We lease arc welding cells to fabrication shops and repair the machines ourselves. We need a floor-mounted six-axis arm for MIG/MAG welding, separate from its cabinet and welding source.

1. 400 arms a year.
2. Load at the tool face: 6 kg, torch included, centred up to 80 mm in front of the face and 40 mm off its axis. Reach: 1,435 mm from the base axis to the wrist centre.
3. Travel and speed, from base to tool: ±165° at 175°/s; 75° back and 135° forward at 175°/s; 150° up and 83° down at 185°/s; ±180° at 330°/s; ±130° at 360°/s; ±360° at 600°/s.
4. It returns to a taught point within ±0.1 mm.
5. At most 220 kg with a full spool, for our lifting gear.
6. There is no floor space for a wire stand. The arm carries a D270 spool with 15 kg of wire, and the wire feeder.
7. The 350 A torch cable is 17 mm thick with a 24 mm end. It must not catch on jigs, and welding current must stay out of the arm's bearings and electronics.
8. It fits our bed plates: four M16 anchors on a 300 mm square, and two 10 mm pins at 128 mm both ways from the centre, on one diagonal.
9. Our torches need a 45 mm pilot, with six M4 threads and a 4 mm dowel on a 56 mm circle.
10. Supply is 220 V, 3 kW. Protection is IP54, among spatter and grinding dust.
11. If one of the three main axes runs away, the damage must end in a part that a fitter changes in the cell.
12. Any motor can be changed without separating the links, and zero found again without measuring equipment. If it has a battery, a five-minute change of that loses no position.
13. The maker is a machine shop that buys raw castings. It cannot grind gear teeth, and only its gantry mill takes long pieces.

## Design

**What each joint has to hold**

The worst static pose is the arm stretched out level. I estimate 18 kg for the lower arm, 24 kg for elbow and feeder, 13 kg for the forearm and 3 kg for the wrist. The shoulder, J2, then holds (18 × 0.30 + 24 × 0.605 + 13 × 1.0 + 3 × 1.35 + 6 × 1.49) × 9.81, about 450 N·m. The elbow, J3, holds about 125 N·m. The wrist bend, J5, holds 6 × 9.81 × 0.214 for the load and 2.4 for the wrist itself, 15 N·m in all.

The waist, J1, holds no weight but swings about 60 kg·m². A peak of 1,220 N·m gives 20 rad/s², so 175°/s takes about 0.15 s, before the motor's own inertia.

**Where wire and torch cable go**

A torch cable outside the wrist would wind up more than 360 mm for each turn of J6 round a 116 mm wrist, and catch on jigs. It therefore runs along the J4 axis and through J6. That asks for hollow reducers at both.

The forearm's axis lies 200 mm above J3. On the J3 line, that joint's reducer and motor shaft would block the cable's way in from behind.

The feeder stands behind the elbow, which keeps the torch cable to about 1 m. The spool does not: 15.6 kg there would add 93 N·m to J2 and bring it to 543 N·m, with 550 available. It sits on the turntable, and a hose takes the wire up.

**Links that can fold over backward**

A parallel link would keep the J3 motor low, but it would obstruct the 150° upward swing. Motor and reducer at the elbow weigh 7.9 kg and cost J2 only 47 N·m, so they go there.

The lower arm stands on one side. A second cheek would stand where the J3 motor is and where the feeder swings past. The beam bows outward, from y −73 at its ends to −89 in the middle, to let the feeder's motor by.

Base and turntable are ductile iron, for stiffness. The links above J2 are A356-T6; iron would weigh about 2.6 times as much at the same wall.

**Six drives**

| Axis | Motor, rated | Ratio | Rated / peak, N·m | Speed at motor's top, °/s |
|---|---|---|---|---|
| J1 | 5.7 N·m | 121.7 | 490 / 1,220 | 197 |
| J2 | 5.7 N·m | 121 | 550 / 1,500 | 198 |
| J3 | 2.4 N·m | 105 | 200 / 560 | 286 |
| J4 | 1.27 N·m | 100 | 36 / 105 | 360 |
| J5 | 0.48 N·m | 72.7 | 17 / 43 | 495 |
| J6 | 0.48 N·m | 54.5 | 10 / 30 | 660 |

J1 to J3 use cycloidal reducers with their own output bearings; the wrist axes use strain-wave units. A J1 motor on the axis would block the cables, so it stands beside it and drives an 86-tooth gear on a hollow reducer through a 23-tooth pinion.

The spur gears come before the reducers, because their teeth stay as hobbed and hardened. At J1 the two wheels leave 0.24 mm of play on an 86 mm radius. Divided by 32.54, that is still 0.12 mm at full reach.

**Steel bolts on an aluminium arm**

Nine M10 bolts on a 90 mm circle hold the arm to J2. At 38 kN each and a friction of 0.15 they pass 9 × 38,000 × 0.15 × 0.045 = 2,300 N·m, against a peak of 1,500. A bare head would press on the casting with about 360 MPa. Hardened 5 mm plates spread that to 115 MPa. J3 has six such bolts, which pass 1,130 N·m against 560.

**A wrist inside a 120 mm fork**

A J6 motor inside the wrist would be 143 mm long with its shaft, and stand in the cable's way. Both small motors therefore lie across the forearm's hump, with a belt down each side. The right belt drives J5. The left one drives a shaft on the J5 axis, then mitre gears, a pinion and the J6 reducer. J5 also turns that shaft, and the controller corrects for it.

A fixed steel tube guards the cable inside J6. With its nylon sleeve it leaves 32 mm for the 24 mm cable end. A shimmed bearing sleeve sets the mitre mesh.

**Nine castings at 400 a year**

Sand casting suits this volume and allows cored rooms for cables and motors. Castings carry 2 to 3 mm of stock on machined faces, and both J5 seats are bored in one set-up. The 789 mm lower arm goes on the gantry. Steel plates are laser-cut; shafts, gears and pulleys are turned from bar. The J6 cable sleeve is printed in nylon powder.

Motors, reducers, bearings, seals, belts, mitre gears, connectors, feeder and torch are bought.

**Cables across moving joints**

Power, welding current, signals and gas rise through J1 in a lined tube, which leaves 46 mm. Clips and a gland hold the harness on both sides of J1, J2 and J3, so only known lengths move. Across J2 the trunk is 249 mm long for at most 240. Across J3 the harness is 212 mm for at most 202. The price is tight bends: I estimate a 56 mm radius for the 25 mm trunk at the ends of J2's travel.

Feeder and torch carry welding current. The feeder stands on a laminate plate with bushed screws, and the torch on a 16 mm laminate disc in which no screw or dowel joins both sides.

**Runaways, assembly and repair**

J1 to J3 run onto M20 pins with polyurethane buffers. The 16 mm shank yields at about 300 × 16³ / 6 / 9 = 23 kN, and then bends and is changed. At J2 and J3 that is done from the arm's left side. J1's pin sits in the closed cup between base and turntable, and the bolts that join those two go in from below, so the robot must come off its bed plate. Before release that stop must move outside, within a fitter's reach, with its shank and clearances worked out anew. A runaway can reach the motor's top, 197°/s. The stretched arm then brings 60 × 3.44² / 2 = 355 J, and this shank, bent by 60°, takes up only 205 N·m × 1.05 = 215 J. A thicker pin further from the axis would take more, but also jerk J2's bearing harder, so both have to be sized together. J2's pin may be too weak as well: about that axis the stretched arm has some 42 kg·m², and at 198°/s it brings 42 × 3.46² / 2 = 250 J. Only the steel's hardening as it bends could make up the difference, and the motor's rotor and push come on top, so this pin must be sized anew too. J4 to J6 have no hard stops and rely on the controller.

The turntable with its J1 drive goes onto the base first, then lower arm, elbow and the finished forearm. Harness, feeder, spool and torch follow. J1 to J3 motors come off from outside, and J5 and J6 from under the side covers. The brakes sit in the motors, so the links beyond must be propped first. A loose prop can slip, so at J2 and J3 they must hang in slings from the lifting gear until the new motor is in. For J4 the torch cable and wrist leads must first be drawn out of the rear cover. Marks on both sides of each joint, notches and at J5 also a hole, take a gauge key or pin for zero.

**Check against the brief**

1. 400 a year: not shown yet. The processes suit it, and need patterns, a forming mould and jigs; the hours per arm have to be worked out against the shop's.
2. Reach: met, 155 + 605 + √(200² + 645²) = 1,435 mm. Load: met on static torque at the flange, where J5 has the least in hand, 15 of 17 N·m; in front of the insulator it hangs on the wrist's true weight, see 9; the bearings under moving load are to be tested.
3. Travel and speed: met axis by axis. The joints have the travels asked, and the table's top speeds all exceed the brief's, by the smallest share at J4 with 360 for 330°/s. The controller must bar combined poses in which torch, forearm or feeder would hit the robot.
4. ±0.1 mm: to be tested. The J1 gears alone can take over half of it.
5. Mass: budgeted at 173 kg; the parts as sized come to an estimated 191 kg. Met on either figure, to be weighed.
6. Spool and feeder on board: met, with the D270 spool and its 15 kg on the turntable and the feeder behind the elbow.
7. Torch cable: it fits, with only 4 mm round its end in the wrist. Under the forearm it lies between the two beams, which are open below; whether its slack can hang out and catch is to be tested, and so is the insulation.
8. Bed plate: met, with four 18 mm holes on a 300 mm square and two 10 mm H7 holes at 128 mm both ways, on one diagonal.
9. Tool face: met at the flange, missed for a live torch. The insulator in front of the flange has a spigot in place of the 45 mm bore and only four M4 threads, at other angles to its dowel, so each torch needs a mount to suit. Before release the insulator must offer the flange's bore, threads and dowel in front; where its own screws then go has to be worked out. With the front's pattern turned by 30° against the flange's, one thread lies over the flange's dowel and the front's dowel over a screw; turned by 15°, only 1.3 mm of laminate is left between the screws' counterbores and the threads. A load counted from that front, 16 mm further out, takes 6 × 9.81 × 0.230 + 2.4 = 15.9 of J5's 17 N·m, and a thicker disc would load J5 more, so the wrist must be weighed first.
10. Supply: to be tested. The motors add up to 5.05 kW and must not all work at full power together. The controller must cap the whole draw at 3 kW, brakes and electronics included, which may slow hard starts and combined moves. IP54: to be tested.
11. Runaway: missed at J1, whose pin can't be changed with the robot on its bed plate and is too weak for the stretched arm. At J2 the pin takes 215 of 250 J before its steel hardens, so that counts as missed until a stronger one is worked out. J3 is to be tested.
12. Motors and zero: met, with J4 the slow one. Battery: 0.3 mA for 300 s would take 0.41 V from a 0.22 F capacitor, which the battery board needs and the model doesn't show yet. The least voltage that the encoders' counters accept must be checked before release, and the change is to be tested.
13. Maker's limits: met. Gear teeth stay unground, the mitre gears are bought, and the 789 mm lower arm goes on the gantry.

Harness life at the tight bends is the other open risk, and needs a cycling test. Before that, the least bend that its leads allow must be set against the 56 mm.

The model doesn't have the changes due before release: it still shows J1's stop pin inside the closed cup, J2's with its 16 mm shank, the insulator with its spigot and four M4 threads, and the battery board without its capacitor.

design.py (build123d, millimetres) builds the pieces and their assembly, and ends with product, the parts list, where each made piece names the folder of its shop programs. Part 1 of 6:

FILE: design.py
"""Six-axis arc welding robot with a hollow wrist: 6 kg at 1,435 mm.

Each link is drawn in its own frame: x forward, y to the robot's left, z up.
"""

import math
from functools import cache
from typing import NamedTuple

from build123d import *


def polar(radius, angle, centre=(0, 0)):
    return (centre[0] + radius * math.cos(math.radians(angle)), centre[1] + radius * math.sin(math.radians(angle)))


def ring(pcd, count, start=0, centre=(0, 0)):
    """Evenly spaced places on a bolt circle."""
    return [polar(pcd / 2, start + 360 * k / count, centre) for k in range(count)]


GROUP_ANGLES = (0, 120, 240)


def groups(pcd, spread):
    """Three groups of places on a bolt circle, one between each pair of a reducer's cranks."""
    return [polar(pcd / 2, middle + step) for middle in GROUP_ANGLES for step in spread]


def grid(us, vs):
    return [(u, v) for u in us for v in vs]


def about(centre, spots, turn=0):
    """Places moved to a centre and turned about it."""
    return [(*polar(math.hypot(u, v), math.degrees(math.atan2(v, u)) + turn, centre), *radius) for u, v, *radius in spots]


# ---------------------------------------------------------------- axes and pose
J2_X, J2_Z = 155, 445
ARM, RISE, FORE = 605, 200, 645
LEAN, ELBOW_DOWN, BEND = -12.5, 10.5, 56

# ---------------------------------------------------------------- shop standards
STOCK, COVER_STOCK = 3, 2  # machining allowance on castings
LEAD_IN = 0.5
PLAY = 0.04  # on the diameter of a spigot that locates
SQUEEZE, RING_GRIP = 0.05, 0.03  # on the diameter of a pressed gear, and of a large N7 bearing seat; a 608 takes half of that
MITRE_GRIP = 0.02  # on the diameter of a mitre gear's P7 bore
BARB, LIP_GRIP = 0.7, 0.4  # on the radius of a snap's barb, and of a seal's lip
COVER_PLAY = 0.16  # on the diameter of a cap in its seat
GAP = 0.05  # between the turning parts of a bought unit
PITCH = {3: 0.5, 4: 0.7, 5: 0.8, 6: 1, 8: 1.25, 10: 1.5, 20: 2.5, 32: 1.5}
TAP_DRILL = {3: 2.5, 4: 3.3, 5: 4.2, 6: 5, 8: 6.8, 10: 8.5, 20: 17.5, 32: 30.5}
CLEAR = {3: 3.4, 4: 4.5, 5: 5.5, 6: 6.6, 8: 9, 10: 11}
COUNTERBORE = {3: 6.5, 4: 8, 5: 10, 6: 11, 8: 15, 10: 18}
DRILL_POINT = 140
DOWEL, DOWEL_DEPTH, DOWEL_HEAD, DOWEL_GRIP = 8, 10, 8, 0.012  # an m6 shank in a reamed hole
DIAMOND_LAND, DIAMOND_WAIST = 0.2, 0.8  # of a diamond pin's head, in diameters: with PLAY on the head, its hole may lie 0.1 nearer the pilot or further off
PIN, PIN_LENGTH, PIN_DEPTH = 4, 10, 6  # the dowels of wrist and torch
MARK, MARK_DEPTH, HUB_MARK_ANGLE = 6, 3, 200  # zero marks: a gauge key enters a notch on each side of a joint
GREASE_PLUG, EARTH_SCREW, EARTH_DEPTH = 6, 5, 11


# ---------------------------------------------------------------- bought drives
class Key(NamedTuple):
    """A square parallel key to DIN 6885 A, on the +x side of its shaft."""
    width: float
    start: float
    length: float


class Servo(NamedTuple):
    """An AC servo with brake and encoder, to the usual flange sizes."""
    frame: float
    length: float
    flange: float
    spigot: float
    spigot_height: float
    pcd: float
    screw: int
    shaft: float
    shaft_length: float
    key: Key
    end_screw: bool = False


SERVO_130 = Servo(130, 174, 12, 110, 5, 145, 8, 22, 55, Key(6, 12, 20), True)
SERVO_80 = Servo(80, 175, 8, 70, 3, 90, 6, 19, 35, Key(6, 12, 20), True)
SERVO_60 = Servo(60, 114, 6, 50, 3, 70, 4, 14, 30, Key(5, 6, 20))
SERVO_40 = Servo(40, 118, 6, 30, 2.5, 46, 4, 8, 25, Key(3, 9.5, 14))
KEY_PROUD, KEY_ROOM = {2: 0.8, 3: 1.2, 5: 2, 6: 2.5}, 0.3  # how far a key of each width stands out of its shaft, and the room over it
END_SCREW, END_WEB = 8, 14  # the screw that draws a gear against its motor's shaft, and the web under its head
FLAT = 0.5  # depth of a set screw's flat


class Reducer(NamedTuple):
    """A geared unit with its own output bearing. Depths count back from the output face."""
    output: float
    pilot: float
    bore: float
    nose: float
    nose_from: float
    flange: float
    flange_from: float
    flange_to: float
    spigot: float
    length: float
    case_spots: list
    case_screw: int
    output_spots: list
    output_screw: int
    thread: float
    dowel: tuple = None  # of a cycloidal unit
    pin: tuple = None  # a strain-wave unit is ordered with a hole for this dowel


J1_GEAR = Reducer(150, 80, 68, 182, 8, 222, 26, 50, 182, 68, ring(204, 8, 32.5), 10, groups(118, (-22, 0, 22)), 10, 18, (-59, 0))
J2_GEAR = Reducer(135, 50, 42, 160, 6, 190, 22, 46, 160, 68, ring(175, 16, 11.25), 8, groups(90, (-26, 0, 26)), 10, 17, (-33, 0))
J3_GEAR = Reducer(100, 40, 36, 118, 6, 145, 20, 40, 118, 60, ring(132, 12, 15), 6, groups(66, (-20, 20)), 10, 17, (-33, 0))
J5_GEAR = Reducer(48, 0, 0, 60, 4, 79, 15, 23, 56, 31, ring(71, 6, 30), 4, ring(27, 6, 30), 5, 10, pin=(19, 0))  # the faces of a stock size 17 unit
J6_GEAR = Reducer(65, 0, 40, 84, 4, 104, 24, 36, 80, 38, ring(96, 6, 30), 4, ring(56, 6, 15), 3, 7, pin=polar(28, 52))  # a size 25 unit with a large bore
PILOT_HEIGHT, OUTPUT_FLOOR = 4, 12
SEAL_SECTION, SEAL_WIDTH = 7, 8  # lip seals of the three cycloidal reducers
ORING_CORD, ORING_GAP = 2.5, 2
J1_RATIO, J2_RATIO, J3_RATIO, J4_RATIO, J5_RATIO, J6_RATIO = 32.54, 121, 105, 50, 80, 30


# ---------------------------------------------------------------- harness
TRUNK_D, HARNESS_D, BRANCH_D, WIRE_HOSE_D, TORCH_CABLE_D, EARTH_LEAD = 25, 20, 14, 9, 17, 4


class Clip(NamedTuple):
    """A P-clip. Its screw stands on z, and its cable runs along x, `reach` to the -y side."""
    bore: float
    wall: float
    reach: float
    width: float
    screw: int

    @property
    def eye(self):
        return (-self.reach, self.bore / 2 + self.wall)


# Rubber-lined steel clips to DIN 3016 pinch the harness on both sides of J1, J2 and J3
PINCH, CLIP_SCREW, CLIP_THREAD, POST_D = 0.5, 6, 11, 14
LARGE_CLIP, MEDIUM_CLIP, SMALL_CLIP = [Clip(d - PINCH, 2.5, reach, 15, CLIP_SCREW) for d, reach in ((TRUNK_D, 22), (HARNESS_D, 19), (BRANCH_D, 16))]
EARTH_CLIP, CLIP_TAB = Clip(EARTH_LEAD, 1.2, 10, 10, EARTH_SCREW), 2.4  # takes J4's twist off the lug of the forearm's earth lead
CLIP_BAR, CLIP_BAR_LENGTH, CLIP_BAR_TAPS, CLIP_BAR_SCREWS = 16, 76, (-30, 16), (-16, 7)  # a square bar carries the clips under J3


class Post(NamedTuple):
    """A cast post with a clip on its end."""
    clip: Clip
    at: tuple
    end: float
    turn: float


class Connector(NamedTuple):
    """A circular panel socket and its plug. `code` is the angle between their two keys."""
    thread: float
    nut: float
    code: float
    at: tuple


# ---------------------------------------------------------------- base
BASE_R, BASE_TOP, BASE_WALL, BASE_DRAFT, DATUM_TOP = 160, 150, 9, 3, 22
FOOT_SQUARE, FOOT_R, FOOT_ROOT, FOOT_PAD, FOOT_RISE, ANCHOR = 300, 35, 48, 28, 58, 18
DECK_UNDER, DECK_TOP, DECK_BOSS = 72, 92, 78
BOX_FRONT, BOX_BACK, BOX_HALF, BOX_LOW, BOX_HIGH, DUCT_HALF = -212, -270, 128, 8, 140, 110
DRAIN_D, DRAIN_AT = 10, (-30, 94)  # out of the reducer's cup, through the drum's left wall
FLOOR_R, FLOOR_THICK, FLOOR_SEAT, FLOOR_LEDGE, FLOOR_SPOTS = 151, 2, 7, 138, ring(290, 12, 15)  # the cover under the cable room
SITE_PIN, SITE_PIN_SPOTS = 10, [(-128, -128), (128, 128)]  # two H7 holes set the robot on its bed plate's pins
J1_OUTLET_AT, J1_OUTLET_Z, J1_OUTLET_PLUG, OUTLET_RING = polar(59, 60), 80, 10, 8  # old grease leaves under the reducer
BASE_EARTH_AT = polar(68, 163)
BASE_POSTS = {"trunk": Post(LARGE_CLIP, (-110, 5), 41, 10), "leads": Post(MEDIUM_CLIP, (-80, -72), 46, -10), "welding cable": Post(SMALL_CLIP, (-88, -31), 36, -6)}
DECK_PLUG, DECK_PLUG_SPOTS = 8, ring(230, 4, 20)  # the fixture's screws go through the deck here, and sealed plugs close the holes
BOX_MID = (BOX_LOW + BOX_HIGH) / 2
PLATE, PANEL_THICK, GASKET, GASKET_SET = 3, 4, 1, 0.8
PANEL_X = BOX_BACK - GASKET_SET - PANEL_THICK
PLATE_SPOTS = grid((-112, -38, 38, 112), (BOX_MID - 57, BOX_MID + 57))
ARM_SOCKET_AT, TABLE_SOCKET_AT, WELD_AT, GAS_AT, EARTH_AT, BOARD_AT = (48, 48), (-58, 48), (-78, 100), (-42, 100), (-20, 100), (48, 99)
ARM_SOCKET, TABLE_SOCKET = (82, 35, 103, 32), (60, 35, 83, 32)  # size 16B and 10B bulkhead housings: cut-out and screw pitches
WELD_HOLE, GAS_HOLE = 24, 12
BOARD_SIZE, BOARD_THICK, BOARD_STAND = (90, 40), 1.6, 10
BOARD_SPOTS, BOARD_PLUGS = grid((-40.5, 40.5), (-15.5, 15.5)), grid((-33, 31), (-7,))
HATCH_SIZE, HATCH_WINDOW, HATCH_SPOTS = (118, 52), (94, 42), grid((-53.5, 53.5), (-15, 15))
HOLDER_PEGS, HOLDER_PEG_D = [(-23.25, 14), (23.23, 2)], 2.64  # Keystone 2460 cell holder
TUBE_D, TUBE_BORE, TUBE_FLANGE, TUBE_FLANGE_T, TUBE_TOP = 55, 48, 84, 5, 214
TUBE_SPOTS = ring(72, 4, 45)
BUFFER_D, BUFFER_LENGTH, STOP_PIN, STOP_DEPTH, STOP_BOSS = 29, 20, 20, 28, 40
J1_BUFFER_R, J2_BUFFER_R, J3_BUFFER_R = 129, 122, 113

# ---------------------------------------------------------------- turntable
DISC_R, DISC_LOW, DISC_TOP = 186, 152, 187
DRUM_R, DRUM_TOP, IRON_WALL = 130, 250, 7
J1_SEAT = DECK_TOP + J1_GEAR.flange_to
GEAR_MODULE, CENTRE_TEETH, PINION_TEETH = 2, 86, 23
GEAR_LOW, GEAR_WIDTH, GEAR_BORE, GEAR_ROOM_TOP = 169, 16, 70, 191
GEAR_SPOTS = ring(86, 6)
SLEEVE_BEARING, TUBE_SEAL = (65, 85, 10), (55, 72, 8)  # 6813; bore, outside, width
J1_MOTOR_ANGLE, J1_MOTOR_Z, MOTOR_PAD = 100, 252, 144
J1_MOTOR_AT = polar(GEAR_MODULE * (CENTRE_TEETH + PINION_TEETH) / 2, J1_MOTOR_ANGLE)
PAD_SIDE = 180
HOUSE_LOW, HOUSE_ROOF, HOUSE_TOP, HOUSE_BACK, HOUSE_RIGHT, HOUSE_LEFT = 160, 293, 295, -214, -97, 64
BLOCK_RIGHT, BLOCK_BACK, BLOCK_FRONT, ROOF_BACK, ROOF_FRONT = -150, -160, 88, -95, 35
BLOCK_SLOPE, STEP_X, STEP_Z, TOWER_KNEE = 32, -127, 267, 280  # the side block's roof slopes down to the front, and to a step at the rear
LID = [(HOUSE_BACK, HOUSE_RIGHT, 8), (-94, HOUSE_RIGHT, 8), (-48, -48, 8), (-48, 30, 8), (-102, 30, 8), (-102, HOUSE_LEFT, 8), (HOUSE_BACK, HOUSE_LEFT, 8)]
LID_SPOTS = [(-206, -89), (-98, -89), (-56, -44), (-56, 22), (-110, 56), (-206, 56)]
LID_GLAND_AT, LID_EARTH_AT, HARNESS_AT, WELD_OUT_AT = (-128, -45), (-128, -74), (60, -124), (0, 205)
RING_R, RING_RIGHT, RING_LEFT, J2_MOTOR_Y = 105, -69, 9, 28
SHELF_X, SHELF_Z, RIB = 222, 345, 12
TABLE_CLAMP_AT = (30, 240)
TOOLING_HOLES = [polar(167, angle) for angle in (25, 62, 148, 262)]  # for the fixture's screws; they lie outside the base's wall, so nothing falls into it
LID_GLAND_HOLE, HARNESS_HOLE = 40, 32  # each passes the plugs of its leads, one by one
TABLE_EARTH_AT, TABLE_EARTH_Z, J1_INLET_AT = (-188, -70), 276, (J1_MOTOR_AT[0], 239)
TABLE_POSTS = {"trunk": Post(LARGE_CLIP, (-114, 17), 260, 32), "leads": Post(MEDIUM_CLIP, (-86, -28), 218, 12), "welding cable": Post(SMALL_CLIP, (-176, 16), 196, 0)}
J2_BOSS, J3_BOSS, SEAL_BOSS = 176, 140, 100  # under the motors, and round the seal of the J1 tube
J2_LUG, J2_LUG_ANGLE = [(100, -10), (132, -8, 4), (132, 10, 8), (88, 50)], 179  # the stop lug with its buttress

# ---------------------------------------------------------------- lower arm
SHOULDER_HUB_R, ELBOW_HUB_R, HUB_OUTER, HUB_INNER, OUTPUT_Y = 104, 80, -100, -71, -66
CAP_D, CAP_THICK, CAP_SEAT, BOLT_SEAT, OUTLET_SEAT = 116, 3, -93, -77, -84
# The output bolts are class 12.9, drawn to 38 kN. Hardened plates spread that to 115 MPa on the casting, and friction then passes 2,300 N m at J2 and 1,130 at J3
BOLT_PLATE_WIDTH, BOLT_PLATE_THICK = 22, 5
CAP_SPOTS = ring(84, 3, 60)
PILOT_WELL, PILOT_WELL_DEPTH = 16, 6  # leads the old grease to its outlet, and takes the head of the fixture's screw
ARM_WALL, ARM_ROUNDS = 8, (4, 10, 6)  # the rounds of its inner edge, crease and outer edge
# z, half width, inner face, crease, outer face, half width of the outer face
ARM_ROWS = [(-45, 92, -73, -118, -182, 42), (10, 100, -73, -122, -187, 42), (70, 85, -73, -127, -193, 42), (140, 72, -76, -130, -197, 43), (230, 63, -84, -133, -201, 44),
            (330, 61, -89, -134, -201, 44), (430, 61, -88, -132, -196, 43), (520, 64, -79, -128, -188, 41), (600, 77, -73, -122, -181, 39)]
ARM_CLAMPS = [(104, -197), (522, -190)]  # z and y of the clamps' seats
ARM_EARTH_AT, ARM_EARTH_Z = (0, -169), 534
ARM_POST = Post(LARGE_CLIP, (LARGE_CLIP.reach, 75), -118, -90)  # under the arch, which lets a key in
ARM_BAR_Y, ARM_BAR_Z = -111, 517
WELD_CABLE, CLAMP_THICK, CLAMP_WIDTH, CLAMP_PITCH, CLAMP_LENGTH = 14, 1.5, 12, 38, 50
CLAMP_R = WELD_CABLE / 2 - 0.5  # the clamps pinch the cable

# ---------------------------------------------------------------- elbow
EAR_R, EAR_LEFT, J3_MOTOR_Y = 88, 0, 20
J3_LUG, J3_LUG_ANGLE, J3_LUG_THICK = [(80, 24), (88, 9, 6), (124, 7, 4), (124, -20, 12), (90, -65), (70, -40)], 106, 24  # the stop lug, buttressed against the neck
ELBOW_R, ELBOW_BACK, ELBOW_FRONT, ALU_WALL, LOBE_R = 111, 82, 190, 6, 53
JUNCTION_RIGHT, JUNCTION_FRONT, JUNCTION_LOW, JUNCTION_HIGH = -165, 160, 90, 240
JUNCTION_LID = (-135, 168, 56, 140)  # middle and size
JUNCTION_SPOTS = grid((-157, -113), (105, 168, 231))
# No plug fits another's socket
CONNECTORS = {"J3 power": Connector(20, 24, 180, (-135, 139)), "J3 encoder": Connector(12, 15, 45, (-135, 164)), "J6": Connector(16, 19, 90, (-135, 185)), "J5": Connector(16, 19, 150, (-135, 207))}
JUNCTION_EARTH_AT = (-135, 117)
ELBOW_EARTH_X, ELBOW_EARTH_AT = 104, (-135, 220)
LEAD_D, POWER_LEAD, TWIN = 6, 8, 3.5  # two leads share a grommet, each so far from its middle
ELBOW_HARNESS_AT = (118, -140)
FEEDER_SEAT, FEEDER_SPOTS = 91, grid((-68, -24), (-27, 8))
SEAT_BACK, SEAT_FRONT, SEAT_RIGHT, SEAT_LEFT = -78, -14, -38, 19  # the feeder's seat keeps to the left of the lower arm's stop pin
GUIDE_AT, GUIDE_LENGTH, GUIDE_ACROSS, GUIDE_THREAD, GUIDE_SLOPE = (-92, 182), 60, 13, 10, 25  # a post holds welding cable and branch ahead of the lower arm as J3 swings back
J4_BOLT_SEAT, J4_SEAT, J4_FLANGE, J4_OUTPUT = 87, 94, 134, 150
J4_CASE_D, J4_SPIGOT, J4_OUTPUT_D, J4_PILOT, J4_HUB, J4_HUB_BORE, J4_HUB_END = 132, 96, 160, 132, 72, 58, 60
J4_CASE_SPOTS, J4_OUTPUT_SPOTS, J4_PULLEY_SPOTS, J4_PIN_AT = ring(114, 8, -9.5), ring(148, 12, 15), ring(65, 6), (74, 0)
J4_SEAL, J4_TUBE_SEAL = (170, 190, 10), (56, 68, 6)
TRACK_BACK, TRACK_FRONT, TRACK_LEAD, TRACK_GRIP = 169, 189, (3, 8), 0.09  # the hardened ring that the J4 seal runs on, its lead-in and its shrink fit
J4_TUBE_D, J4_TUBE_BORE, J4_TUBE_BACK, J4_TUBE_FLANGE = 56, 50, 28, 84
BELT_PITCH, PITCH_LINE, BELT_BACK = 5, 0.57, 1.7  # HTD 5M
GROOVE_DEPTH, GROOVE_R, GROOVE_FLANK, GROOVE_TIP = 2.16, 1.56, 7, 0.48  # the 5M groove of JB/T 7512.2: a round root, flared flanks and round tips
J4_TEETH, WRIST_TEETH = (28, 56), (22, 20)  # motor, joint
J4_CENTRES, J4_MOTOR_ANGLE = 125.5, -32  # belt 465-5M
J4_MOTOR_AT = polar(J4_CENTRES, J4_MOTOR_ANGLE, (0, RISE))
MOTOR_PLATE, PLATE_SLIDE = 4, 2
J4_SPACER = 12  # sets the motor back, to fit in its lobe
J4_MOTOR_X = ELBOW_BACK - J4_SPACER
J4_PLATE_SPOTS = [(0, 40), (0, -40), (-42, 0)]  # along and across the belt
REAR_COVER_R, REAR_COVER_BACK, COVER_WALL = 72, 32, 4
REAR_COVER_SPOTS = [polar(79, a, (0, RISE)) for a in (42, 118, 178, 254)] + about(J4_MOTOR_AT, [(-14, -63), (LOBE_R + 7, 0), (-14, 63)], J4_MOTOR_ANGLE)
REAR_COVER_EAR = 11

# ---------------------------------------------------------------- forearm
ROOT_R, ROOT_FRONT = 80, 240
FORK_INNER, FORK_OUTER, FORK_R, HUMP_FRONT = 60, 92, 57, 452
FORK_DISH, FORK_DISH_DEPTH, J5_MARK_R = (76, 98), 2, 63
TUNNEL_TOP, MOTOR_ROOM_BACK, FORE_LEADS_AT, FORE_LEADS_HOLE, FORE_EARTH_AT = 20, 258, (32, 42), 18, (330, -22)
CLIP_AT = (FORE_EARTH_AT[0] - 30, FORE_EARTH_AT[1] - EARTH_CLIP.reach)
FORE_SIDE = [(250, 8, 8), (410, 10, 300), (535, -28, 200), (FORE, -44), (FORE, 46), (560, 66, 400), (400, 112, 330), (276, 111, 24), (250, 84, 24)]
# x, half width, underside, top, corner radius
KEEL_ROWS = [(236, 74, -74, 74, 70), (290, 78, -50, 72, 52), (350, 83, -29, 64, 36), (420, 87, -18, 56, 22), (490, 89, -19, 46, 14), (560, 89, -25, 30, 10)]
COVER_OUTER, COVER_EDGE, COVER_DRAFT, COVER_SCREW_SEAT = 114, 7.5, 1.5, 98
COVER_BOSS_R, COVER_BOSS = 38, 4
COVER_SPOTS = [(261, 19), (430, 90), (495, -7), (556, 56), polar(48, 62, (FORE, 0)), polar(48, -20, (FORE, 0)), polar(48, -115, (FORE, 0)), (330, 101), (328, 19)]
GEAR_SEAT_Y, MOTOR_SEAT_Y, PULLEY_Y, WRIST_MOTOR_Z = 72, 80, 89, 60
J5_CENTRES, J6_CENTRES = 360, 285  # belts 825-5M and 675-5M
J5_MOTOR_AT, J6_MOTOR_AT = [(FORE - math.sqrt(c * c - WRIST_MOTOR_Z ** 2), WRIST_MOTOR_Z) for c in (J5_CENTRES, J6_CENTRES)]
FORE_FIXTURE_SPOTS = [(272, 31), (342, 91), (425, 50)]  # the fixture's screws go through the walls of the motor room, under the covers
WRIST_PLATE_SPOTS = [(-13, 28), (13, 28), (0, -28)]
PULLEY_HUB, PULLEY_FLANGE, PULLEY_KEY = 7, 1, Key(2, PULLEY_Y + 0.5, 16)
COLLAR_D, COLLAR_BORE, COLLAR_LIP, COLLAR_LIP_D = 24, 21, 0.7, 26  # a pulley's collar is rolled over its outer flange

# ---------------------------------------------------------------- wrist and torch
WRIST_R, WRIST_BACK, WRIST_FRONT, WRIST_BORE = 58, 60, 114, 108
CHEEK_OUTER, CHEEK_INNER, CHEEK_R, TRUNNION_Y, TRUNNION_R, BOSS_R = 57, 43, 28, 56, 28, 19
PRESSURE_RING, PRESSURE_THICK, PRESSURE_SEAT = 36, 4, CHEEK_INNER + 2  # steel under the heads of the J5 output screws
J6_MODULE, J6_GEAR_TEETH, J6_PINION_TEETH, MITRE_TEETH = 1, 52, 26, 20
PINION_Y = J6_MODULE * (J6_GEAR_TEETH + J6_PINION_TEETH) / 2
J6_GEAR_X, J6_GEAR_WIDTH, J6_HUB, J6_SHOULDER, J6_OUTPUT, FLANGE_X = 68, 9, 44, 48, 116, 130
J6_SEAT = J6_OUTPUT - J6_GEAR.flange_to
SHAFT_BEARING, FORK_BEARING, FLANGE_SEAL = (8, 22, 7), (55, 72, 9), (70, 80, 5)  # 608 and 6811
CROSS_SEAL, CROSS_SEAL_ROOM, JOURNAL_NOSE = (12, 22, 4), 0.5, 30  # a lip seal in the journal's nose keeps the gears' grease off the J6 belt
MITRE_TOE, MITRE_BACK, MITRE_KEY = 7, 22, Key(2, 10, 10)
SLEEVE_D, SHIM = 28, 0.5  # the pinion's bearings sit in a sleeve, and a shim under it sets the mitres' mesh
J6_TUBE_D, J6_TUBE_BORE, J6_TUBE_SEAL = 38, 36, (38, 48, 4)
PASSAGE, MOUTH_R, MOUTH_SEAT, MOUTH_SIZE, MOUTH_SPOTS = 32, 10, 56, (38, 80), grid((0,), (-33, 33))  # the torch cable's way through the wrist, and its bell mouth
J6_GREASE = grid((-28,), (-18, 18))
JOURNAL_END, JOURNAL_PILOT, JOURNAL_SPOTS = 85, 37, ring(46, 3, 60)
TOOL_PILOT, TOOL_PCD, TORCH_BORE = 45, 56, 24  # tool face: 45 H7, and on 56 six M4 and a dowel hole 4 H7
TOOL_SPOTS, TOOL_PIN_AT = ring(TOOL_PCD, 6, 30), polar(TOOL_PCD / 2, 180)
INSULATOR_D, INSULATOR, INSULATOR_PILOT = 70, 16, 3
MOUNT_SPOTS, MOUNT_PIN_AT = [polar(TOOL_PCD / 2, angle) for angle in (60, 120, 240, 300)], polar(TOOL_PCD / 2, 0)  # the torch has screws and a dowel of its own, which end in the insulator
NUT_X, NECK_D, NECK_BEND_X, NECK_BEND, NECK_LENGTH = 252, 19, 330, 27, 128

# ---------------------------------------------------------------- wire supply
SPOOL_AT, SPOOL_Y, SPOOL_D, SPOOL_WIDTH, SPOOL_BORE = (-91, 470), 255, 270, 100, 52  # spool D270
REEL_BARREL, WIRE_PACK = 120, 212  # 15 kg of wire, wound in layers
CASE_R, CASE_WALL, CASE_RIM, BRACKET = 176, 1.8, 180, 8
BRACKET_SPOTS, HUB_SPOTS = grid((-52, 14), (209, 235)), ring(56, 3, 90)
FEEDER_X, WIRE_Y = -265, 55  # the feeder's frame, on its motor's axis and in its wire's plane: the motor keeps to the left of the lower arm
FEEDER_AT, FEEDER_FACE, FEEDER_R, SHELF_THICK, ROLL_D = (0, 181), -125, 78, 8, 40
FEEDER_MOTOR_SPOTS = ring(76, 4, 10, FEEDER_AT)
FEEDER_FEET = grid((-48, 48), (-76, -34))
SHELF_FEET = about((FEEDER_X, WIRE_Y), FEEDER_FEET)
BUSH_HOLE, BUSH_FLANGE, BARRIER = 10, 3, 3  # the feeder is live with welding current: it stands on an insulating plate, and its screws in bushes
HUB_SPACER = (8.4, 16, 2)  # the spindle is clamped steel on steel, and the clear case lies free round these


# ================================================================ drawing aids
def point(axis, at, u=0, v=0):
    """A place given by its coordinate on an axis and the other two in their order."""
    return {"X": (at, u, v), "Y": (u, at, v), "Z": (u, v, at)}[axis[-1]]


def way(side):
    return Vector(point(side, -1 if side[0] == "-" else 1))


def level(axis, at):
    return {"X": Plane.YZ.offset(at), "Y": Plane.XZ.offset(-at), "Z": Plane.XY.offset(at)}[axis[-1]]


def facing(side, at, u=0, v=0):
    """The place of a piece whose z points to that side."""
    return Plane(point(side, at, u, v), x_dir=point(side, 0, 1, 0), z_dir=way(side)).location


def outline(corners):
    """A sketch through corners (u, v), or (u, v, radius) where they are round."""
    with BuildSketch(mode=Mode.PRIVATE) as sketch:
        Polygon(*[c[:2] for c in corners], align=None)
        for u, v, radius in (c for c in corners if len(c) > 2 and c[2]):
            fillet(sketch.vertices().sort_by_distance((u, v, 0))[0], radius)
    return sketch.sketch


def oblong(u0, u1, v0, v1, radius=0):
    return outline([(u0, v0, radius), (u1, v0, radius), (u1, v1, radius), (u0, v1, radius)])


def circles(d, spots=((0, 0),)):
    with BuildSketch(mode=Mode.PRIVATE) as sketch:
        with Locations(*spots):
            Circle(d / 2)
    return sketch.sketch


def belt_line(a, ra, b, rb):
    """The sketch that a band round two circles encloses."""
    heading = math.degrees(math.atan2(b[1] - a[1], b[0] - a[0]))
    wrap = math.degrees(math.acos((ra - rb) / math.dist(a, b)))
    with BuildSketch(mode=Mode.PRIVATE) as sketch:
        with BuildLine():
            ThreePointArc(*[polar(ra, heading + turn, a) for turn in (wrap, 180, -wrap)])
            ThreePointArc(*[polar(rb, heading + turn, b) for turn in (-wrap, 0, wrap)])
            for turn in (wrap, -wrap):
                Line(polar(ra, heading + turn, a), polar(rb, heading + turn, b))
        make_face()
    return sketch.sketch


def bow(spots, width):
    """A curved slot through three places."""
    with BuildSketch(mode=Mode.PRIVATE) as sketch:
        SlotArc(Edge.make_three_point_arc(*spots), width)
    return sketch.sketch


def inset(sketch, by):
    with BuildSketch(mode=Mode.PRIVATE) as smaller:
        add(sketch)
        offset(amount=-by)
    return smaller.sketch


def pad(axis, start, end, sketch, mode=Mode.ADD):
    """Extrudes a sketch between two coordinates of an axis."""
    return extrude(sketch.moved(level(axis, start).location), abs(end - start), dir=point(axis, math.copysign(1, end - start)), mode=mode)


def blend(axis, sections, mode=Mode.ADD, ruled=True):
    """Lofts through (coordinate, sketch) sections along an axis."""
    return loft([sketch.moved(level(axis, at).location) for at, sketch in sections], ruled=ruled, mode=mode)


def turned(axis, profile, centre=(0, 0), mode=Mode.ADD):
    """Revolves a profile of (radius, coordinate) corners about a line along an axis."""
    out, along = Vector(point(axis, 0, 1, 0)), way(axis[-1])
    half = Plane(point(axis, 0, *centre), x_dir=out, z_dir=out.cross(along))
    return revolve(outline(profile).moved(half.location), Axis(half.origin, along), mode=mode)


def rod(axis, start, end, d, spots=((0, 0),), mode=Mode.ADD):
    return pad(axis, start, end, circles(d, spots), mode)


def hole(axis, start, end, d, spots=((0, 0),)):
    return rod(axis, start, end, d, spots, Mode.SUBTRACT)


class Cut(NamedTuple):
    """A machined feature, cut from one side between two coordinates.

    face: a flat of diameter d, or over d = (u0, u1, v0, v1); spigot: a flat out to `was`, round a pilot of diameter d;
    bore and seat (a fit): a round pocket, cored to `was`; drill, ream, tap (d: the thread), sink (a counterbore), cone (a countersink);
    notch and lane (a face mill's): d wide, from one spot to the other; bow: d wide, on an arc through three spots. `clear` is the opening that is already in a floor."""
    name: str
    kind: str
    side: str
    top: float
    floor: float
    d: object
    spots: object = ((0, 0),)
    was: float = 0
    clear: float = 0

    @property
    def depth(self):
        return abs(self.top - self.floor)


def drilled(d, depth):
    """The lower end of a drilled hole's profile."""
    return [(d / 2, -depth), (0, -depth - d / 2 / math.tan(math.radians(DRILL_POINT / 2)))]


def cut_profile(cut):
    r, depth = cut.d / 2, cut.depth
    mouth = [(0, 0), (r + LEAD_IN, 0), (r, -LEAD_IN)]
    if cut.kind == "spigot":
        return [(r - LEAD_IN, 0), (cut.was / 2, 0), (cut.was / 2, -depth), (r, -depth), (r, -LEAD_IN)]
    if cut.kind == "seat":
        return [*mouth, (r, -depth), (0, -depth)]
    if cut.kind == "ream":
        return [*mouth, (r, -depth), (r - 0.1, -depth), *drilled(cut.d - 0.2, depth + 2)]
    if cut.kind == "tap":
        return [(0, 0), (r, 0), (r, -depth), (TAP_DRILL[cut.d] / 2, -depth), *drilled(TAP_DRILL[cut.d], depth + 2 * PITCH[cut.d])]
    if cut.kind == "drill":
        return [(0, 0), (r, 0), *drilled(cut.d, depth)]
    if cut.kind == "cone":
        return [(0, 0), (r, 0), (0, -r)]
    return [(0, 0), (r, 0), (r, -depth), (0, -depth)]


def machine(cuts, place=Location()):
    """Takes the machined features off the part that is being built; `place` is the frame that they count from."""
    tools = []
    for cut in cuts:
        if isinstance(cut.d, tuple):
            tools.append(pad(cut.side, cut.top, cut.floor, oblong(*cut.d), Mode.PRIVATE))
        elif cut.kind in ("notch", "lane"):
            tools.append(pad(cut.side, cut.top, cut.floor, belt_line(cut.spots[0], cut.d / 2, cut.spots[1], cut.d / 2), Mode.PRIVATE))
        elif cut.kind == "bow":
            tools.append(pad(cut.side, cut.top, cut.floor, bow(cut.spots, cut.d), Mode.PRIVATE))
        else:
            tool = turned("Z", cut_profile(cut), mode=Mode.PRIVATE)
            tools += [tool.moved(facing(cut.side, cut.top, *spot)) for spot in cut.spots]
    add([tool.moved(place) for tool in tools], mode=Mode.SUBTRACT)


def core_out(cuts):
    """Cores the bores of a casting, with stock on their floors."""
    for cut in cuts:
        if cut.kind in ("bore", "seat") and cut.was:
            up = STOCK * sum(way(cut.side))
            hole(cut.side, cut.top + 2 * up, cut.floor + (up if cut.clear < cut.was else -2 * up), cut.was, cut.spots)


def zero_mark(side, face, outer, inner, angle, centre=(0, 0), width=MARK):
    """A radial notch in a face, between two radii."""
    up = sum(way(side))
    return Cut("zero mark", "notch", side, face + up * STOCK, face - up * MARK_DEPTH, width, [polar(outer, angle, centre), polar(inner, angle, centre)])


def earth_point(side, face, spot):
    """A bare seat and a thread in a casting, for an earth lead's lug."""
    up = sum(way(side))
    return [Cut("earth seat", "sink", side, face + up * STOCK, face, 12, [spot]), Cut("earth screw", "tap", side, face, face - up * EARTH_DEPTH, EARTH_SCREW, [spot])]


def post_thread(side, post):
    return Cut("clip screw", "tap", side, post.end, post.end - sum(way(side)) * CLIP_THREAD, CLIP_SCREW, [post.at])


def motor_spots(servo, centre=(0, 0)):
    return ring(servo.pcd, 4 if servo.frame > 40 else 2, 45, centre)


def mirrored(spots):
    return [(u, -v) for u, v in spots]


# ================================================================ base
FEET = grid((-FOOT_SQUARE / 2, FOOT_SQUARE / 2), (-FOOT_SQUARE / 2, FOOT_SQUARE / 2))
BASE_CUTS = [
    Cut("sole", "face", "-Z", -STOCK, 0, 2 * BASE_R + 30, clear=2 * (BASE_R - BASE_WALL) - 4),
    Cut("soles of the feet", "face", "-Z", -STOCK, 0, 130, about((0, 0), [(u * 0.9, v * 0.9) for u, v in FEET])),
    Cut("cover seat", "bore", "-Z", 0, FLOOR_SEAT, 2 * FLOOR_R + 2, clear=2 * FLOOR_LEDGE),
    Cut("cover screws", "tap", "-Z", FLOOR_SEAT, FLOOR_SEAT + 11, 5, FLOOR_SPOTS),
    Cut("locating holes", "ream", "-Z", 0, 15, SITE_PIN, SITE_PIN_SPOTS),
    Cut("earth screw", "tap", "-Z", DECK_UNDER, DECK_UNDER + EARTH_DEPTH, EARTH_SCREW, [BASE_EARTH_AT]),
    *[post_thread("-Z", post) for post in BASE_POSTS.values()],
    Cut("bolt seat", "face", "-Z", DECK_UNDER - STOCK, DECK_UNDER, 2 * DECK_BOSS + 4, clear=TUBE_D - 2 * STOCK),
    Cut("O-ring seat", "bore", "-Z", DECK_UNDER, DECK_UNDER + ORING_GAP, TUBE_D + 7, clear=TUBE_D - 2 * STOCK),
    Cut("tube seat", "seat", "-Z", DECK_UNDER + ORING_GAP, DECK_TOP + PILOT_HEIGHT + STOCK + 1, TUBE_D, was=TUBE_D - 2 * STOCK, clear=TUBE_D),
    Cut("reducer bolts", "drill", "-Z", DECK_UNDER, DECK_TOP + STOCK + 1, CLEAR[10], mirrored(J1_GEAR.output_spots)),
    Cut("tube screws", "tap", "-Z", DECK_UNDER, DECK_UNDER + 9, 5, TUBE_SPOTS),
    Cut("anchor holes", "drill", "-Z", 0, FOOT_PAD + 4, ANCHOR, FEET),
    Cut("pilot face", "face", "+Z", DECK_TOP + PILOT_HEIGHT + STOCK, DECK_TOP + PILOT_HEIGHT, J1_GEAR.pilot + 12, clear=TUBE_D),
    Cut("reducer seat", "spigot", "+Z", DECK_TOP + PILOT_HEIGHT, DECK_TOP, J1_GEAR.pilot - PLAY, was=2 * DECK_BOSS + 4),
    Cut("dowel", "ream", "+Z", DECK_TOP, DECK_TOP - DOWEL_DEPTH, DOWEL, [J1_GEAR.dowel]),
    Cut("seat of the outlet's O-ring", "sink", "+Z", DECK_TOP, DECK_TOP - ORING_GAP, OUTLET_RING + 2 * ORING_CORD, [J1_OUTLET_AT]),
    Cut("grease outlet", "drill", "+Z", DECK_TOP - ORING_GAP, J1_OUTLET_Z, 6, [J1_OUTLET_AT]),
    zero_mark("+Z", BASE_TOP, BASE_R + 2, BASE_R - 17, 90),
    Cut("anchor seats", "sink", "+Z", FOOT_PAD + 8, FOOT_PAD - 2, 36, FEET),
    Cut("plate face", "face", "-X", BOX_BACK - STOCK, BOX_BACK, (-BOX_HALF - 2, BOX_HALF + 2, BOX_LOW - 2, BOX_HIGH + 2)),
    Cut("plate screws", "tap", "-X", BOX_BACK, BOX_BACK + 10, 5, PLATE_SPOTS),
    Cut("fixture holes", "tap", "+Z", DECK_TOP - 3, DECK_UNDER, DECK_PLUG, DECK_PLUG_SPOTS),
    Cut("drain", "drill", "+Y", BASE_R, BASE_R - 26, DRAIN_D, [DRAIN_AT]),
    Cut("grease way", "drill", "+Y", BASE_R, J1_OUTLET_AT[1] - 2, TAP_DRILL[J1_OUTLET_PLUG], [(J1_OUTLET_AT[0], J1_OUTLET_Z)]),
    Cut("grease plug", "tap", "+Y", BASE_R, BASE_R - 19, J1_OUTLET_PLUG, [(J1_OUTLET_AT[0], J1_OUTLET_Z)]),
]


@cache
def base_foot():
    reach = FOOT_SQUARE / math.sqrt(2)
    with BuildPart() as foot:
        plan = lambda less: belt_line((reach - 70, 0), FOOT_ROOT - less, (reach, 0), FOOT_R - less)
        blend("Z", [(-STOCK, plan(0)), (FOOT_PAD, plan(2))])
        fillet(foot.faces().sort_by(Axis.Z)[-1].edges(), 6)
        rib = lambda half, top: outline([(-half, 10), (half, 10), (half - 3, top, 9), (3 - half, top, 9)])
        blend("X", [(BASE_R - 20, rib(FOOT_ROOT - 5, FOOT_RISE + 4)), (reach - 20, rib(FOOT_R - 4, FOOT_PAD - 1))])
    return foot.part


@cache
def base_outside():
    with BuildPart() as base:
        turned("Z", [(0, -STOCK), (BASE_R, -STOCK), (BASE_R - BASE_DRAFT, BASE_TOP, 2), (0, BASE_TOP)])
        with PolarLocations(0, 4, 45):
            add(base_foot())
        blend("Z", [(-STOCK, oblong(120, BASE_R + 3, -42, 42, 8)), (DATUM_TOP, oblong(120, BASE_R + 2, -41, 41, 8))])  # datum block
        pad("X", -100, BOX_FRONT - 1, oblong(-DUCT_HALF, DUCT_HALF, BOX_LOW + 2, BOX_HIGH - 4, 12))
        with BuildSketch(mode=Mode.PRIVATE) as neck:  # the duct blends into the drum
            add([circles(2 * (BASE_R - BASE_DRAFT)), oblong(BOX_FRONT, 0, 0.5 - DUCT_HALF, DUCT_HALF - 0.5)])
            fillet([v for v in neck.vertices() if BOX_FRONT + 1 < v.X < 0 and abs(v.Y) > 1], 60)
        pad("Z", FOOT_PAD - 4, BOX_HIGH - 16, neck.sketch)
        pad("X", BOX_FRONT, BOX_BACK - STOCK, oblong(-BOX_HALF, BOX_HALF, BOX_LOW, BOX_HIGH, 18))
    return base.part


def box_mouth():
    return oblong(-DUCT_HALF + 6, DUCT_HALF - 6, BOX_LOW + 16, BOX_HIGH - 16, 4)


@cache
def base_rooms():
    """The cable room under the deck with the connector box behind it, and the cup that holds the J1 reducer."""
    inner, boss = BASE_R - BASE_WALL, DECK_BOSS
    with BuildPart() as under:
        turned("Z", [(0, -STOCK - 1), (inner - 2, -STOCK - 1), (inner - 2, FLOOR_SEAT - STOCK), (FLOOR_LEDGE, FLOOR_SEAT - STOCK), (FLOOR_LEDGE, FLOOR_SEAT + 9, 2), (inner, FLOOR_SEAT + 9, 2),
                     (inner - 2, DECK_TOP - 15, 8), (boss, DECK_TOP - 15, 4), (boss, DECK_UNDER - STOCK), (0, DECK_UNDER - STOCK)])
        with PolarLocations(0, 4, 45):  # ribs toward the feet
            add(pad("Y", -4, 4, outline([(boss - 2, DECK_UNDER + 1), (inner + 2, 30), (inner + 2, DECK_TOP), (boss - 2, DECK_TOP)]), Mode.PRIVATE), mode=Mode.SUBTRACT)
        pad("Y", boss - 14, inner + 2, oblong(J1_OUTLET_AT[0] - 10, J1_OUTLET_AT[0] + 10, J1_OUTLET_Z - 10, DECK_TOP, 6), Mode.SUBTRACT)  # rib of the grease way
        pad("X", -110, BOX_FRONT, oblong(-80, 80, BOX_LOW + 9, DECK_UNDER - 2, 10))
        with BuildPart(mode=Mode.ADD):
            pad("X", -110, BOX_FRONT - 8, oblong(-DUCT_HALF + 8, DUCT_HALF - 8, BOX_LOW + 12, BOX_HIGH - 14, 8))
            hole("Z", 0, BASE_TOP, 2 * BASE_R)
        pad("X", BOX_FRONT - 7, BOX_BACK + 14, oblong(-BOX_HALF + 7, BOX_HALF - 7, BOX_LOW + 7, BOX_HIGH - 7, 11))
        pad("X", BOX_BACK + 15, BOX_BACK - STOCK - 1, box_mouth())
        for post in BASE_POSTS.values():
            hole("Z", post.end, DECK_TOP, POST_D, [post.at])
    with BuildPart() as cup:
        pilot, seat = J1_GEAR.pilot / 2 + STOCK, DECK_TOP + STOCK
        turned("Z", [(0, seat + PILOT_HEIGHT), (pilot, seat + PILOT_HEIGHT), (pilot, seat), (boss, seat), (boss + 1, DECK_TOP - 3), (inner - 5, DECK_TOP - 3, 6), (inner - 3, BASE_TOP + 1), (0, BASE_TOP + 1)])
        pad("Z", DECK_TOP - 4, J1_SEAT - 4, oblong(-inner, -118, -15, 15, 4), Mode.SUBTRACT)  # stop lug
    return under.part, cup.part


@cache
def base_casting():
    with BuildPart() as base:
        add(base_outside())
        add(base_rooms(), mode=Mode.SUBTRACT)
        core_out(BASE_CUTS)
    return base.part


def make_base():
    with BuildPart() as base:
        add(base_casting())
        machine(BASE_CUTS)
    return base.part


# ================================================================ turntable
def reducer_seat(gear, motor, centre, motor_y, boss, rim):
    """The bores that take a cycloidal reducer from the right, and its motor from the left. Grease goes in beside the motor, and out through the lower arm's hub."""
    shoulder, floor = OUTPUT_Y + gear.flange_to, OUTPUT_Y + gear.length + 4
    throat = gear.bore + 8
    return [
        Cut("ring face", "face", "-Y", RING_RIGHT - STOCK, RING_RIGHT, gear.flange + 36, [centre], clear=gear.flange - 4),
        Cut("reducer recess", "bore", "-Y", RING_RIGHT, shoulder, gear.flange + 2, [centre], was=gear.flange - 4, clear=gear.spigot - 2 * STOCK),
        Cut("reducer seat", "seat", "-Y", shoulder, floor, gear.spigot, [centre], was=gear.spigot - 2 * STOCK, clear=throat - 2 * STOCK),
        Cut("reducer screws", "tap", "-Y", shoulder, shoulder + 2 * gear.case_screw + 2, gear.case_screw, about(centre, gear.case_spots)),
        zero_mark("-Y", RING_RIGHT, rim + 4, gear.flange / 2 - 2, HUB_MARK_ANGLE, centre),
        Cut("motor face", "face", "+Y", motor_y + STOCK, motor_y, boss + 6, [centre], clear=throat - 2 * STOCK),
        Cut("motor seat", "seat", "+Y", motor_y, motor_y - motor.spigot_height - ORING_GAP, motor.spigot, [centre], was=motor.spigot - 2 * STOCK, clear=throat - 2 * STOCK),
        Cut("input bore", "bore", "+Y", motor_y - motor.spigot_height - ORING_GAP, floor - 1, throat, [centre], was=throat - 2 * STOCK, clear=throat),
        Cut("motor screws", "tap", "+Y", motor_y, motor_y - 15.5, motor.screw, motor_spots(motor, centre)),
        Cut("grease inlet", "tap", "+Y", motor_y, floor - 2, GREASE_PLUG, grease_inlet(gear, centre)),
    ]


def grease_inlet(gear, centre=(0, 0)):
    return [polar(gear.spigot / 2 - 8, -90, centre)]


J2_AT = (J2_X, J2_Z)

TURNTABLE_CUTS = [
    Cut("reducer face", "face", "-Z", J1_SEAT - STOCK, J1_SEAT, 2 * J1_BUFFER_R + 38, clear=J1_GEAR.spigot - 2 * STOCK),
    Cut("reducer seat", "seat", "-Z", J1_SEAT, GEAR_ROOM_TOP, J1_GEAR.spigot, was=J1_GEAR.spigot - 2 * STOCK, clear=SLEEVE_BEARING[1] - 2 * STOCK),
    Cut("bearing seat", "seat", "-Z", GEAR_ROOM_TOP, GEAR_ROOM_TOP + SLEEVE_BEARING[2], SLEEVE_BEARING[1] - RING_GRIP, was=SLEEVE_BEARING[1] - 2 * STOCK, clear=TUBE_D - 2),
    Cut("bearing relief", "bore", "-Z", GEAR_ROOM_TOP + SLEEVE_BEARING[2], TUBE_TOP - 12, 80, was=TUBE_D - 2, clear=TUBE_D - 2),
    Cut("seal seat", "seat", "-Z", TUBE_TOP - 12, TUBE_TOP - 4, TUBE_SEAL[1], clear=TUBE_D - 2),
    Cut("tube bore", "bore", "-Z", TUBE_TOP - 4, TUBE_TOP + 2, TUBE_D + 4, was=TUBE_D - 2, clear=TUBE_D + 4),
    Cut("reducer bolts", "tap", "-Z", J1_SEAT, J1_SEAT + 19, 10, J1_GEAR.case_spots),
    Cut("stop pin", "tap", "-Z", J1_SEAT, J1_SEAT + STOP_DEPTH + 3, STOP_PIN, [(J1_BUFFER_R, 0)]),
    zero_mark("-Z", DISC_LOW, DISC_R + 4, DISC_R - 13, 90),
    Cut("lid face", "face", "+Z", HOUSE_TOP + STOCK, HOUSE_TOP, (HOUSE_BACK - 2, -46, HOUSE_RIGHT - 2, HOUSE_LEFT + 2)),
    Cut("J1 motor face", "face", "+Z", J1_MOTOR_Z + STOCK, J1_MOTOR_Z, (J1_MOTOR_AT[0] - 73, J1_MOTOR_AT[0] + 73, J1_MOTOR_AT[1] - 73, PAD_SIDE + 8)),
    Cut("J1 motor seat", "seat", "+Z", J1_MOTOR_Z, J1_MOTOR_Z - SERVO_130.spigot_height - ORING_GAP, SERVO_130.spigot, [J1_MOTOR_AT], was=SERVO_130.spigot - 2 * STOCK, clear=58),
    Cut("J1 motor screws", "tap", "+Z", J1_MOTOR_Z, J1_MOTOR_Z - 15.5, 8, motor_spots(SERVO_130, J1_MOTOR_AT)),
    Cut("lid screws", "tap", "+Z", HOUSE_TOP, HOUSE_TOP - 9, 5, LID_SPOTS),
    *[post_thread("+Z", post) for post in TABLE_POSTS.values()],
    *earth_point("+Z", TABLE_EARTH_Z, TABLE_EARTH_AT),
    *reducer_seat(J2_GEAR, SERVO_130, J2_AT, J2_MOTOR_Y, J2_BOSS, RING_R),
    Cut("clamp screws", "tap", "-Y", BLOCK_RIGHT - 1, BLOCK_RIGHT + 9, 5, about(TABLE_CLAMP_AT, [(-CLAMP_PITCH / 2, 0), (CLAMP_PITCH / 2, 0)], -35)),
    Cut("bracket face", "face", "+Y", PAD_SIDE + STOCK, PAD_SIDE, (J1_MOTOR_AT[0] - 74, J1_MOTOR_AT[0] + 74, DISC_TOP + 8, J1_MOTOR_Z + 5)),
    Cut("bracket screws", "tap", "+Y", PAD_SIDE, PAD_SIDE - 15, 8, BRACKET_SPOTS),
    Cut("way into the pinion's well", "drill", "+Y", PAD_SIDE, J1_MOTOR_AT[1] + 27, TAP_DRILL[GREASE_PLUG], [J1_INLET_AT]),
    Cut("J1 grease inlet", "tap", "+Y", PAD_SIDE, PAD_SIDE - 10, GREASE_PLUG, [J1_INLET_AT]),
    Cut("tooling holes", "drill", "+Z", DISC_TOP + 2, DISC_TOP - 13, CLEAR[6], TOOLING_HOLES),
    Cut("welding cable hole", "drill", "-X", HOUSE_BACK - 1, HOUSE_BACK + 9, 20, [WELD_OUT_AT]),
]


def block_slope(x):
    """The height of the side block's sloping front."""
    return HOUSE_ROOF - (x - ROOF_FRONT) * math.tan(math.radians(BLOCK_SLOPE))


# The trunk's gland stands square on the slope; its cuts count from there.
GLAND_PLACE = Pos(*HARNESS_AT, block_slope(HARNESS_AT[0])) * Rot(0, BLOCK_SLOPE, 0)
GLAND_CUTS = [Cut("harness hole", "sink", "+Z", 1, -16, TAP_DRILL[HARNESS_HOLE]), Cut("harness gland", "tap", "+Z", 1, -11, HARNESS_HOLE)]


def side_block(less):
    """The harness duct on the turntable's right, seen from the side."""
    with BuildSketch(mode=Mode.PRIVATE) as side:
        Polygon((BLOCK_BACK, HOUSE_LOW), (BLOCK_FRONT, HOUSE_LOW), (BLOCK_FRONT, block_slope(BLOCK_FRONT)), (ROOF_FRONT, HOUSE_ROOF), (ROOF_BACK, HOUSE_ROOF), (STEP_X, STEP_Z), (BLOCK_BACK, STEP_Z), align=None)
        if less:
            offset(amount=-less, kind=Kind.INTERSECTION)
        fillet(side.vertices().filter_by(lambda corner: corner.Y > DISC_TOP or corner.X < 0), 4)
    return side.sketch


@cache
def turntable_casting():
    wall, (mx, my), half = IRON_WALL, J1_MOTOR_AT, MOTOR_PAD / 2
    floor, boss = GEAR_ROOM_TOP + 10, J1_GEAR.flange / 2 + 2
    house = lambda less: outline([(HOUSE_BACK + less, HOUSE_RIGHT + less, 8), (ROOF_FRONT - 2 - less, HOUSE_RIGHT + less), (ROOF_FRONT - 2 - less, 32 - less, 8), (-100 - less, 32 - less, 6), (-100 - less, HOUSE_LEFT - less, 8), (HOUSE_BACK + less, HOUSE_LEFT - less, 8)])
    with BuildPart() as room:
        turned("Z", [(0, floor), (DRUM_R - wall, floor, 5), (DRUM_R - wall - 1, DRUM_TOP - wall, 5), (0, DRUM_TOP - wall)])
        with BuildPart(mode=Mode.ADD):
            pad("Z", HOUSE_LOW + wall, HOUSE_ROOF - wall, house(wall))
            pad("Y", BLOCK_RIGHT + wall, HOUSE_RIGHT + wall + 1, side_block(wall))
            rod("Z", HOUSE_LOW, DISC_TOP + 1, 2 * DISC_R - 6, mode=Mode.SUBTRACT)
            rod("Z", DISC_TOP, floor, 2 * boss + 4, mode=Mode.SUBTRACT)
        pad("Z", floor, J1_MOTOR_Z - 20, oblong(mx - half + wall, mx + half - wall, 30, PAD_SIDE - 22, 8))
        rod("Z", floor - 1, TUBE_TOP, SEAL_BOSS, mode=Mode.SUBTRACT)
        rod("Z", floor - 1, HOUSE_TOP, 72, [J1_MOTOR_AT], Mode.SUBTRACT)  # well of the pinion
        pad("Z", J1_MOTOR_Z - 20, HOUSE_TOP + 5, oblong(mx - half, mx + half, my - half, PAD_SIDE), Mode.SUBTRACT)
        pad("Z", HOUSE_ROOF - wall - 1, HOUSE_TOP + STOCK + 1, inset(outline([c[:2] for c in LID]), 15))
        rod("Z", HOUSE_TOP - 14, HOUSE_TOP + 5, 15, LID_SPOTS, Mode.SUBTRACT)
        pad("Z", TABLE_EARTH_Z - 9, TABLE_EARTH_Z + 2, belt_line(TABLE_EARTH_AT, 8, (HOUSE_BACK, TABLE_EARTH_AT[1]), 9), Mode.SUBTRACT)  # earth lug
        for post in TABLE_POSTS.values():
            hole("Z", DISC_TOP, post.end, POST_D, [post.at])
            rod("Z", post.end, HOUSE_TOP + STOCK + 1, POST_D + 4, [post.at])  # room for the key
    with BuildPart() as table:
        turned("Z", [(0, J1_SEAT - STOCK), (boss, J1_SEAT - STOCK), (boss + 1, DISC_TOP - 10, 6), (DISC_R - 10, DISC_TOP - 10, 6), (DISC_R - 9, DISC_LOW), (DISC_R, DISC_LOW, 2),
                     (DISC_R - 1, DISC_TOP, 3), (DRUM_R + 1, DISC_TOP, 4), (DRUM_R - 1, DRUM_TOP, 8), (0, DRUM_TOP)])
        pad("Z", J1_SEAT - STOCK, DISC_TOP - 5, oblong(boss - 14, J1_BUFFER_R + 16, -STOP_BOSS / 2, STOP_BOSS / 2, 12))  # boss of the stop pin
        pad("Z", DISC_TOP - 9, J1_MOTOR_Z + STOCK, oblong(mx - half, mx + half, my - half, PAD_SIDE, 14))
        pad("Y", PAD_SIDE - 2, PAD_SIDE + STOCK, oblong(mx - half + 14, mx + half - 14, DISC_TOP + 12, J1_MOTOR_Z - 4, 6))
        rod("Z", GEAR_LOW - 14, DISC_TOP, 74, [J1_MOTOR_AT])
        with BuildPart(mode=Mode.ADD):
            pad("Z", HOUSE_LOW, HOUSE_ROOF, house(0))
            pad("Z", HOUSE_ROOF - 1, HOUSE_TOP + STOCK, outline(LID))
            pad("Y", BLOCK_RIGHT, HOUSE_RIGHT + 2 * wall + 1, side_block(0))
            rod("Z", HOUSE_LOW, DISC_TOP - 5, 2 * DISC_R - 12, mode=Mode.SUBTRACT)
        # the tower: two ribs and a web under the shoulder ring
        pad("Y", RING_RIGHT + 1, RING_RIGHT + RIB + 1, outline([(50, DISC_TOP - 2), (166, DISC_TOP - 2), (SHELF_X - 2, SHELF_Z + 4), (SHELF_X - 2, 380), (85, 380), (50, TOWER_KNEE)]))
        blend("Z", [(DISC_TOP - 2, oblong(62, 134, 66, 66 + RIB, 3)), (SHELF_Z + 4, oblong(86, SHELF_X - 2, RING_LEFT - RIB - 1, RING_LEFT - 1, 3))])
        blend("Z", [(DRUM_TOP - 6, outline([(102, -62), (112, -62), (126, 0), (118, 46), (108, 46), (116, 0)])), (SHELF_Z + 4, outline([(138, -62), (148, -62), (149, -30), (148, 2), (138, 2), (139, -30)]))])
        pad("Y", RING_RIGHT + 0.5, RING_LEFT - 0.5, outline([(84, SHELF_Z), (SHELF_X, SHELF_Z, 3), (SHELF_X, 385), (84, 385)]))
        blend("Y", [(-162, outline([(BLOCK_FRONT - 12, DISC_TOP - 2), (BLOCK_FRONT - 2, DISC_TOP - 2), (BLOCK_FRONT - 2, DISC_TOP + 2), (BLOCK_FRONT - 12, DISC_TOP + 2)])),
                    (RING_RIGHT + 4, outline([(132, DISC_TOP - 2), (144, DISC_TOP - 2), (154, 254), (142, 254)]))])  # gusset
        turned("Y", [(0, RING_RIGHT - STOCK), (RING_R, RING_RIGHT - STOCK), (RING_R, RING_LEFT, 3), (0, RING_LEFT)], J2_AT)
        pad("Y", RING_LEFT - 1, J2_MOTOR_Y + STOCK, circles(J2_BOSS, [J2_AT]))
        pad("Y", RING_RIGHT + 1, RING_RIGHT + 22, outline(about(J2_AT, J2_LUG, J2_LUG_ANGLE)))
        add(room.part, mode=Mode.SUBTRACT)
        hole("Z", GEAR_LOW - 6, J1_MOTOR_Z + STOCK, 58, [J1_MOTOR_AT])
        core_out(TURNTABLE_CUTS)
    return table.part


def make_turntable():
    with BuildPart() as table:
        add(turntable_casting())
        machine(TURNTABLE_CUTS)
        machine(GLAND_CUTS, GLAND_PLACE)
    return table.part


# ================================================================ lower arm
def bolt_group(gear):
    return gear.output_spots[:len(gear.output_spots) // len(GROUP_ANGLES)]


def bolt_arc(gear):
    """The ends and the middle of a group of output bolts."""
    first, *_, last = bolt_group(gear)
    return [first, (math.hypot(*first), 0), last]


def hub_cuts(gear, z, radius):
    """One hub of the lower arm: a pilot, dowel and face for the reducer's output, and a capped recess for its bolts and grease outlet."""
    centre, tip = (0, z), OUTPUT_Y + PILOT_HEIGHT
    return [
        Cut("pilot face", "face", "+Y", tip + STOCK, tip, gear.pilot + 12, [centre]),
        Cut("output face", "spigot", "+Y", tip, OUTPUT_Y, gear.pilot - PLAY, [centre], was=gear.output + 4),
        Cut("dowel", "ream", "+Y", OUTPUT_Y, OUTPUT_Y - DOWEL_DEPTH, DOWEL, about(centre, [gear.dowel])),
        zero_mark("+Y", HUB_INNER, radius + 4, radius - 5, HUB_MARK_ANGLE, centre),
        Cut("cap recess", "bore", "-Y", HUB_OUTER - 1, CAP_SEAT, CAP_D + 2, [centre], was=CAP_D - 4),
        Cut("bolts", "drill", "-Y", CAP_SEAT, tip + STOCK, CLEAR[10], about(centre, gear.output_spots)),
        *[Cut("plate seats", "bow", "-Y", CAP_SEAT, BOLT_SEAT, BOLT_PLATE_WIDTH + 1, about(centre, bolt_arc(gear), turn)) for turn in GROUP_ANGLES],
        Cut("plug seat", "sink", "-Y", CAP_SEAT, OUTLET_SEAT, 12, [centre]),
        Cut("grease way", "drill", "+Y", tip - PILOT_WELL_DEPTH, HUB_OUTER, TAP_DRILL[GREASE_PLUG], [centre]),
        Cut("grease outlet", "tap", "-Y", OUTLET_SEAT, OUTLET_SEAT + 10, GREASE_PLUG, [centre]),
        Cut("cap screws", "tap", "-Y", CAP_SEAT, CAP_SEAT + 8, 4, about(centre, CAP_SPOTS)),
    ]


ARM_BUFFERS = [(0, J2_BUFFER_R), (0, ARM - J3_BUFFER_R)]
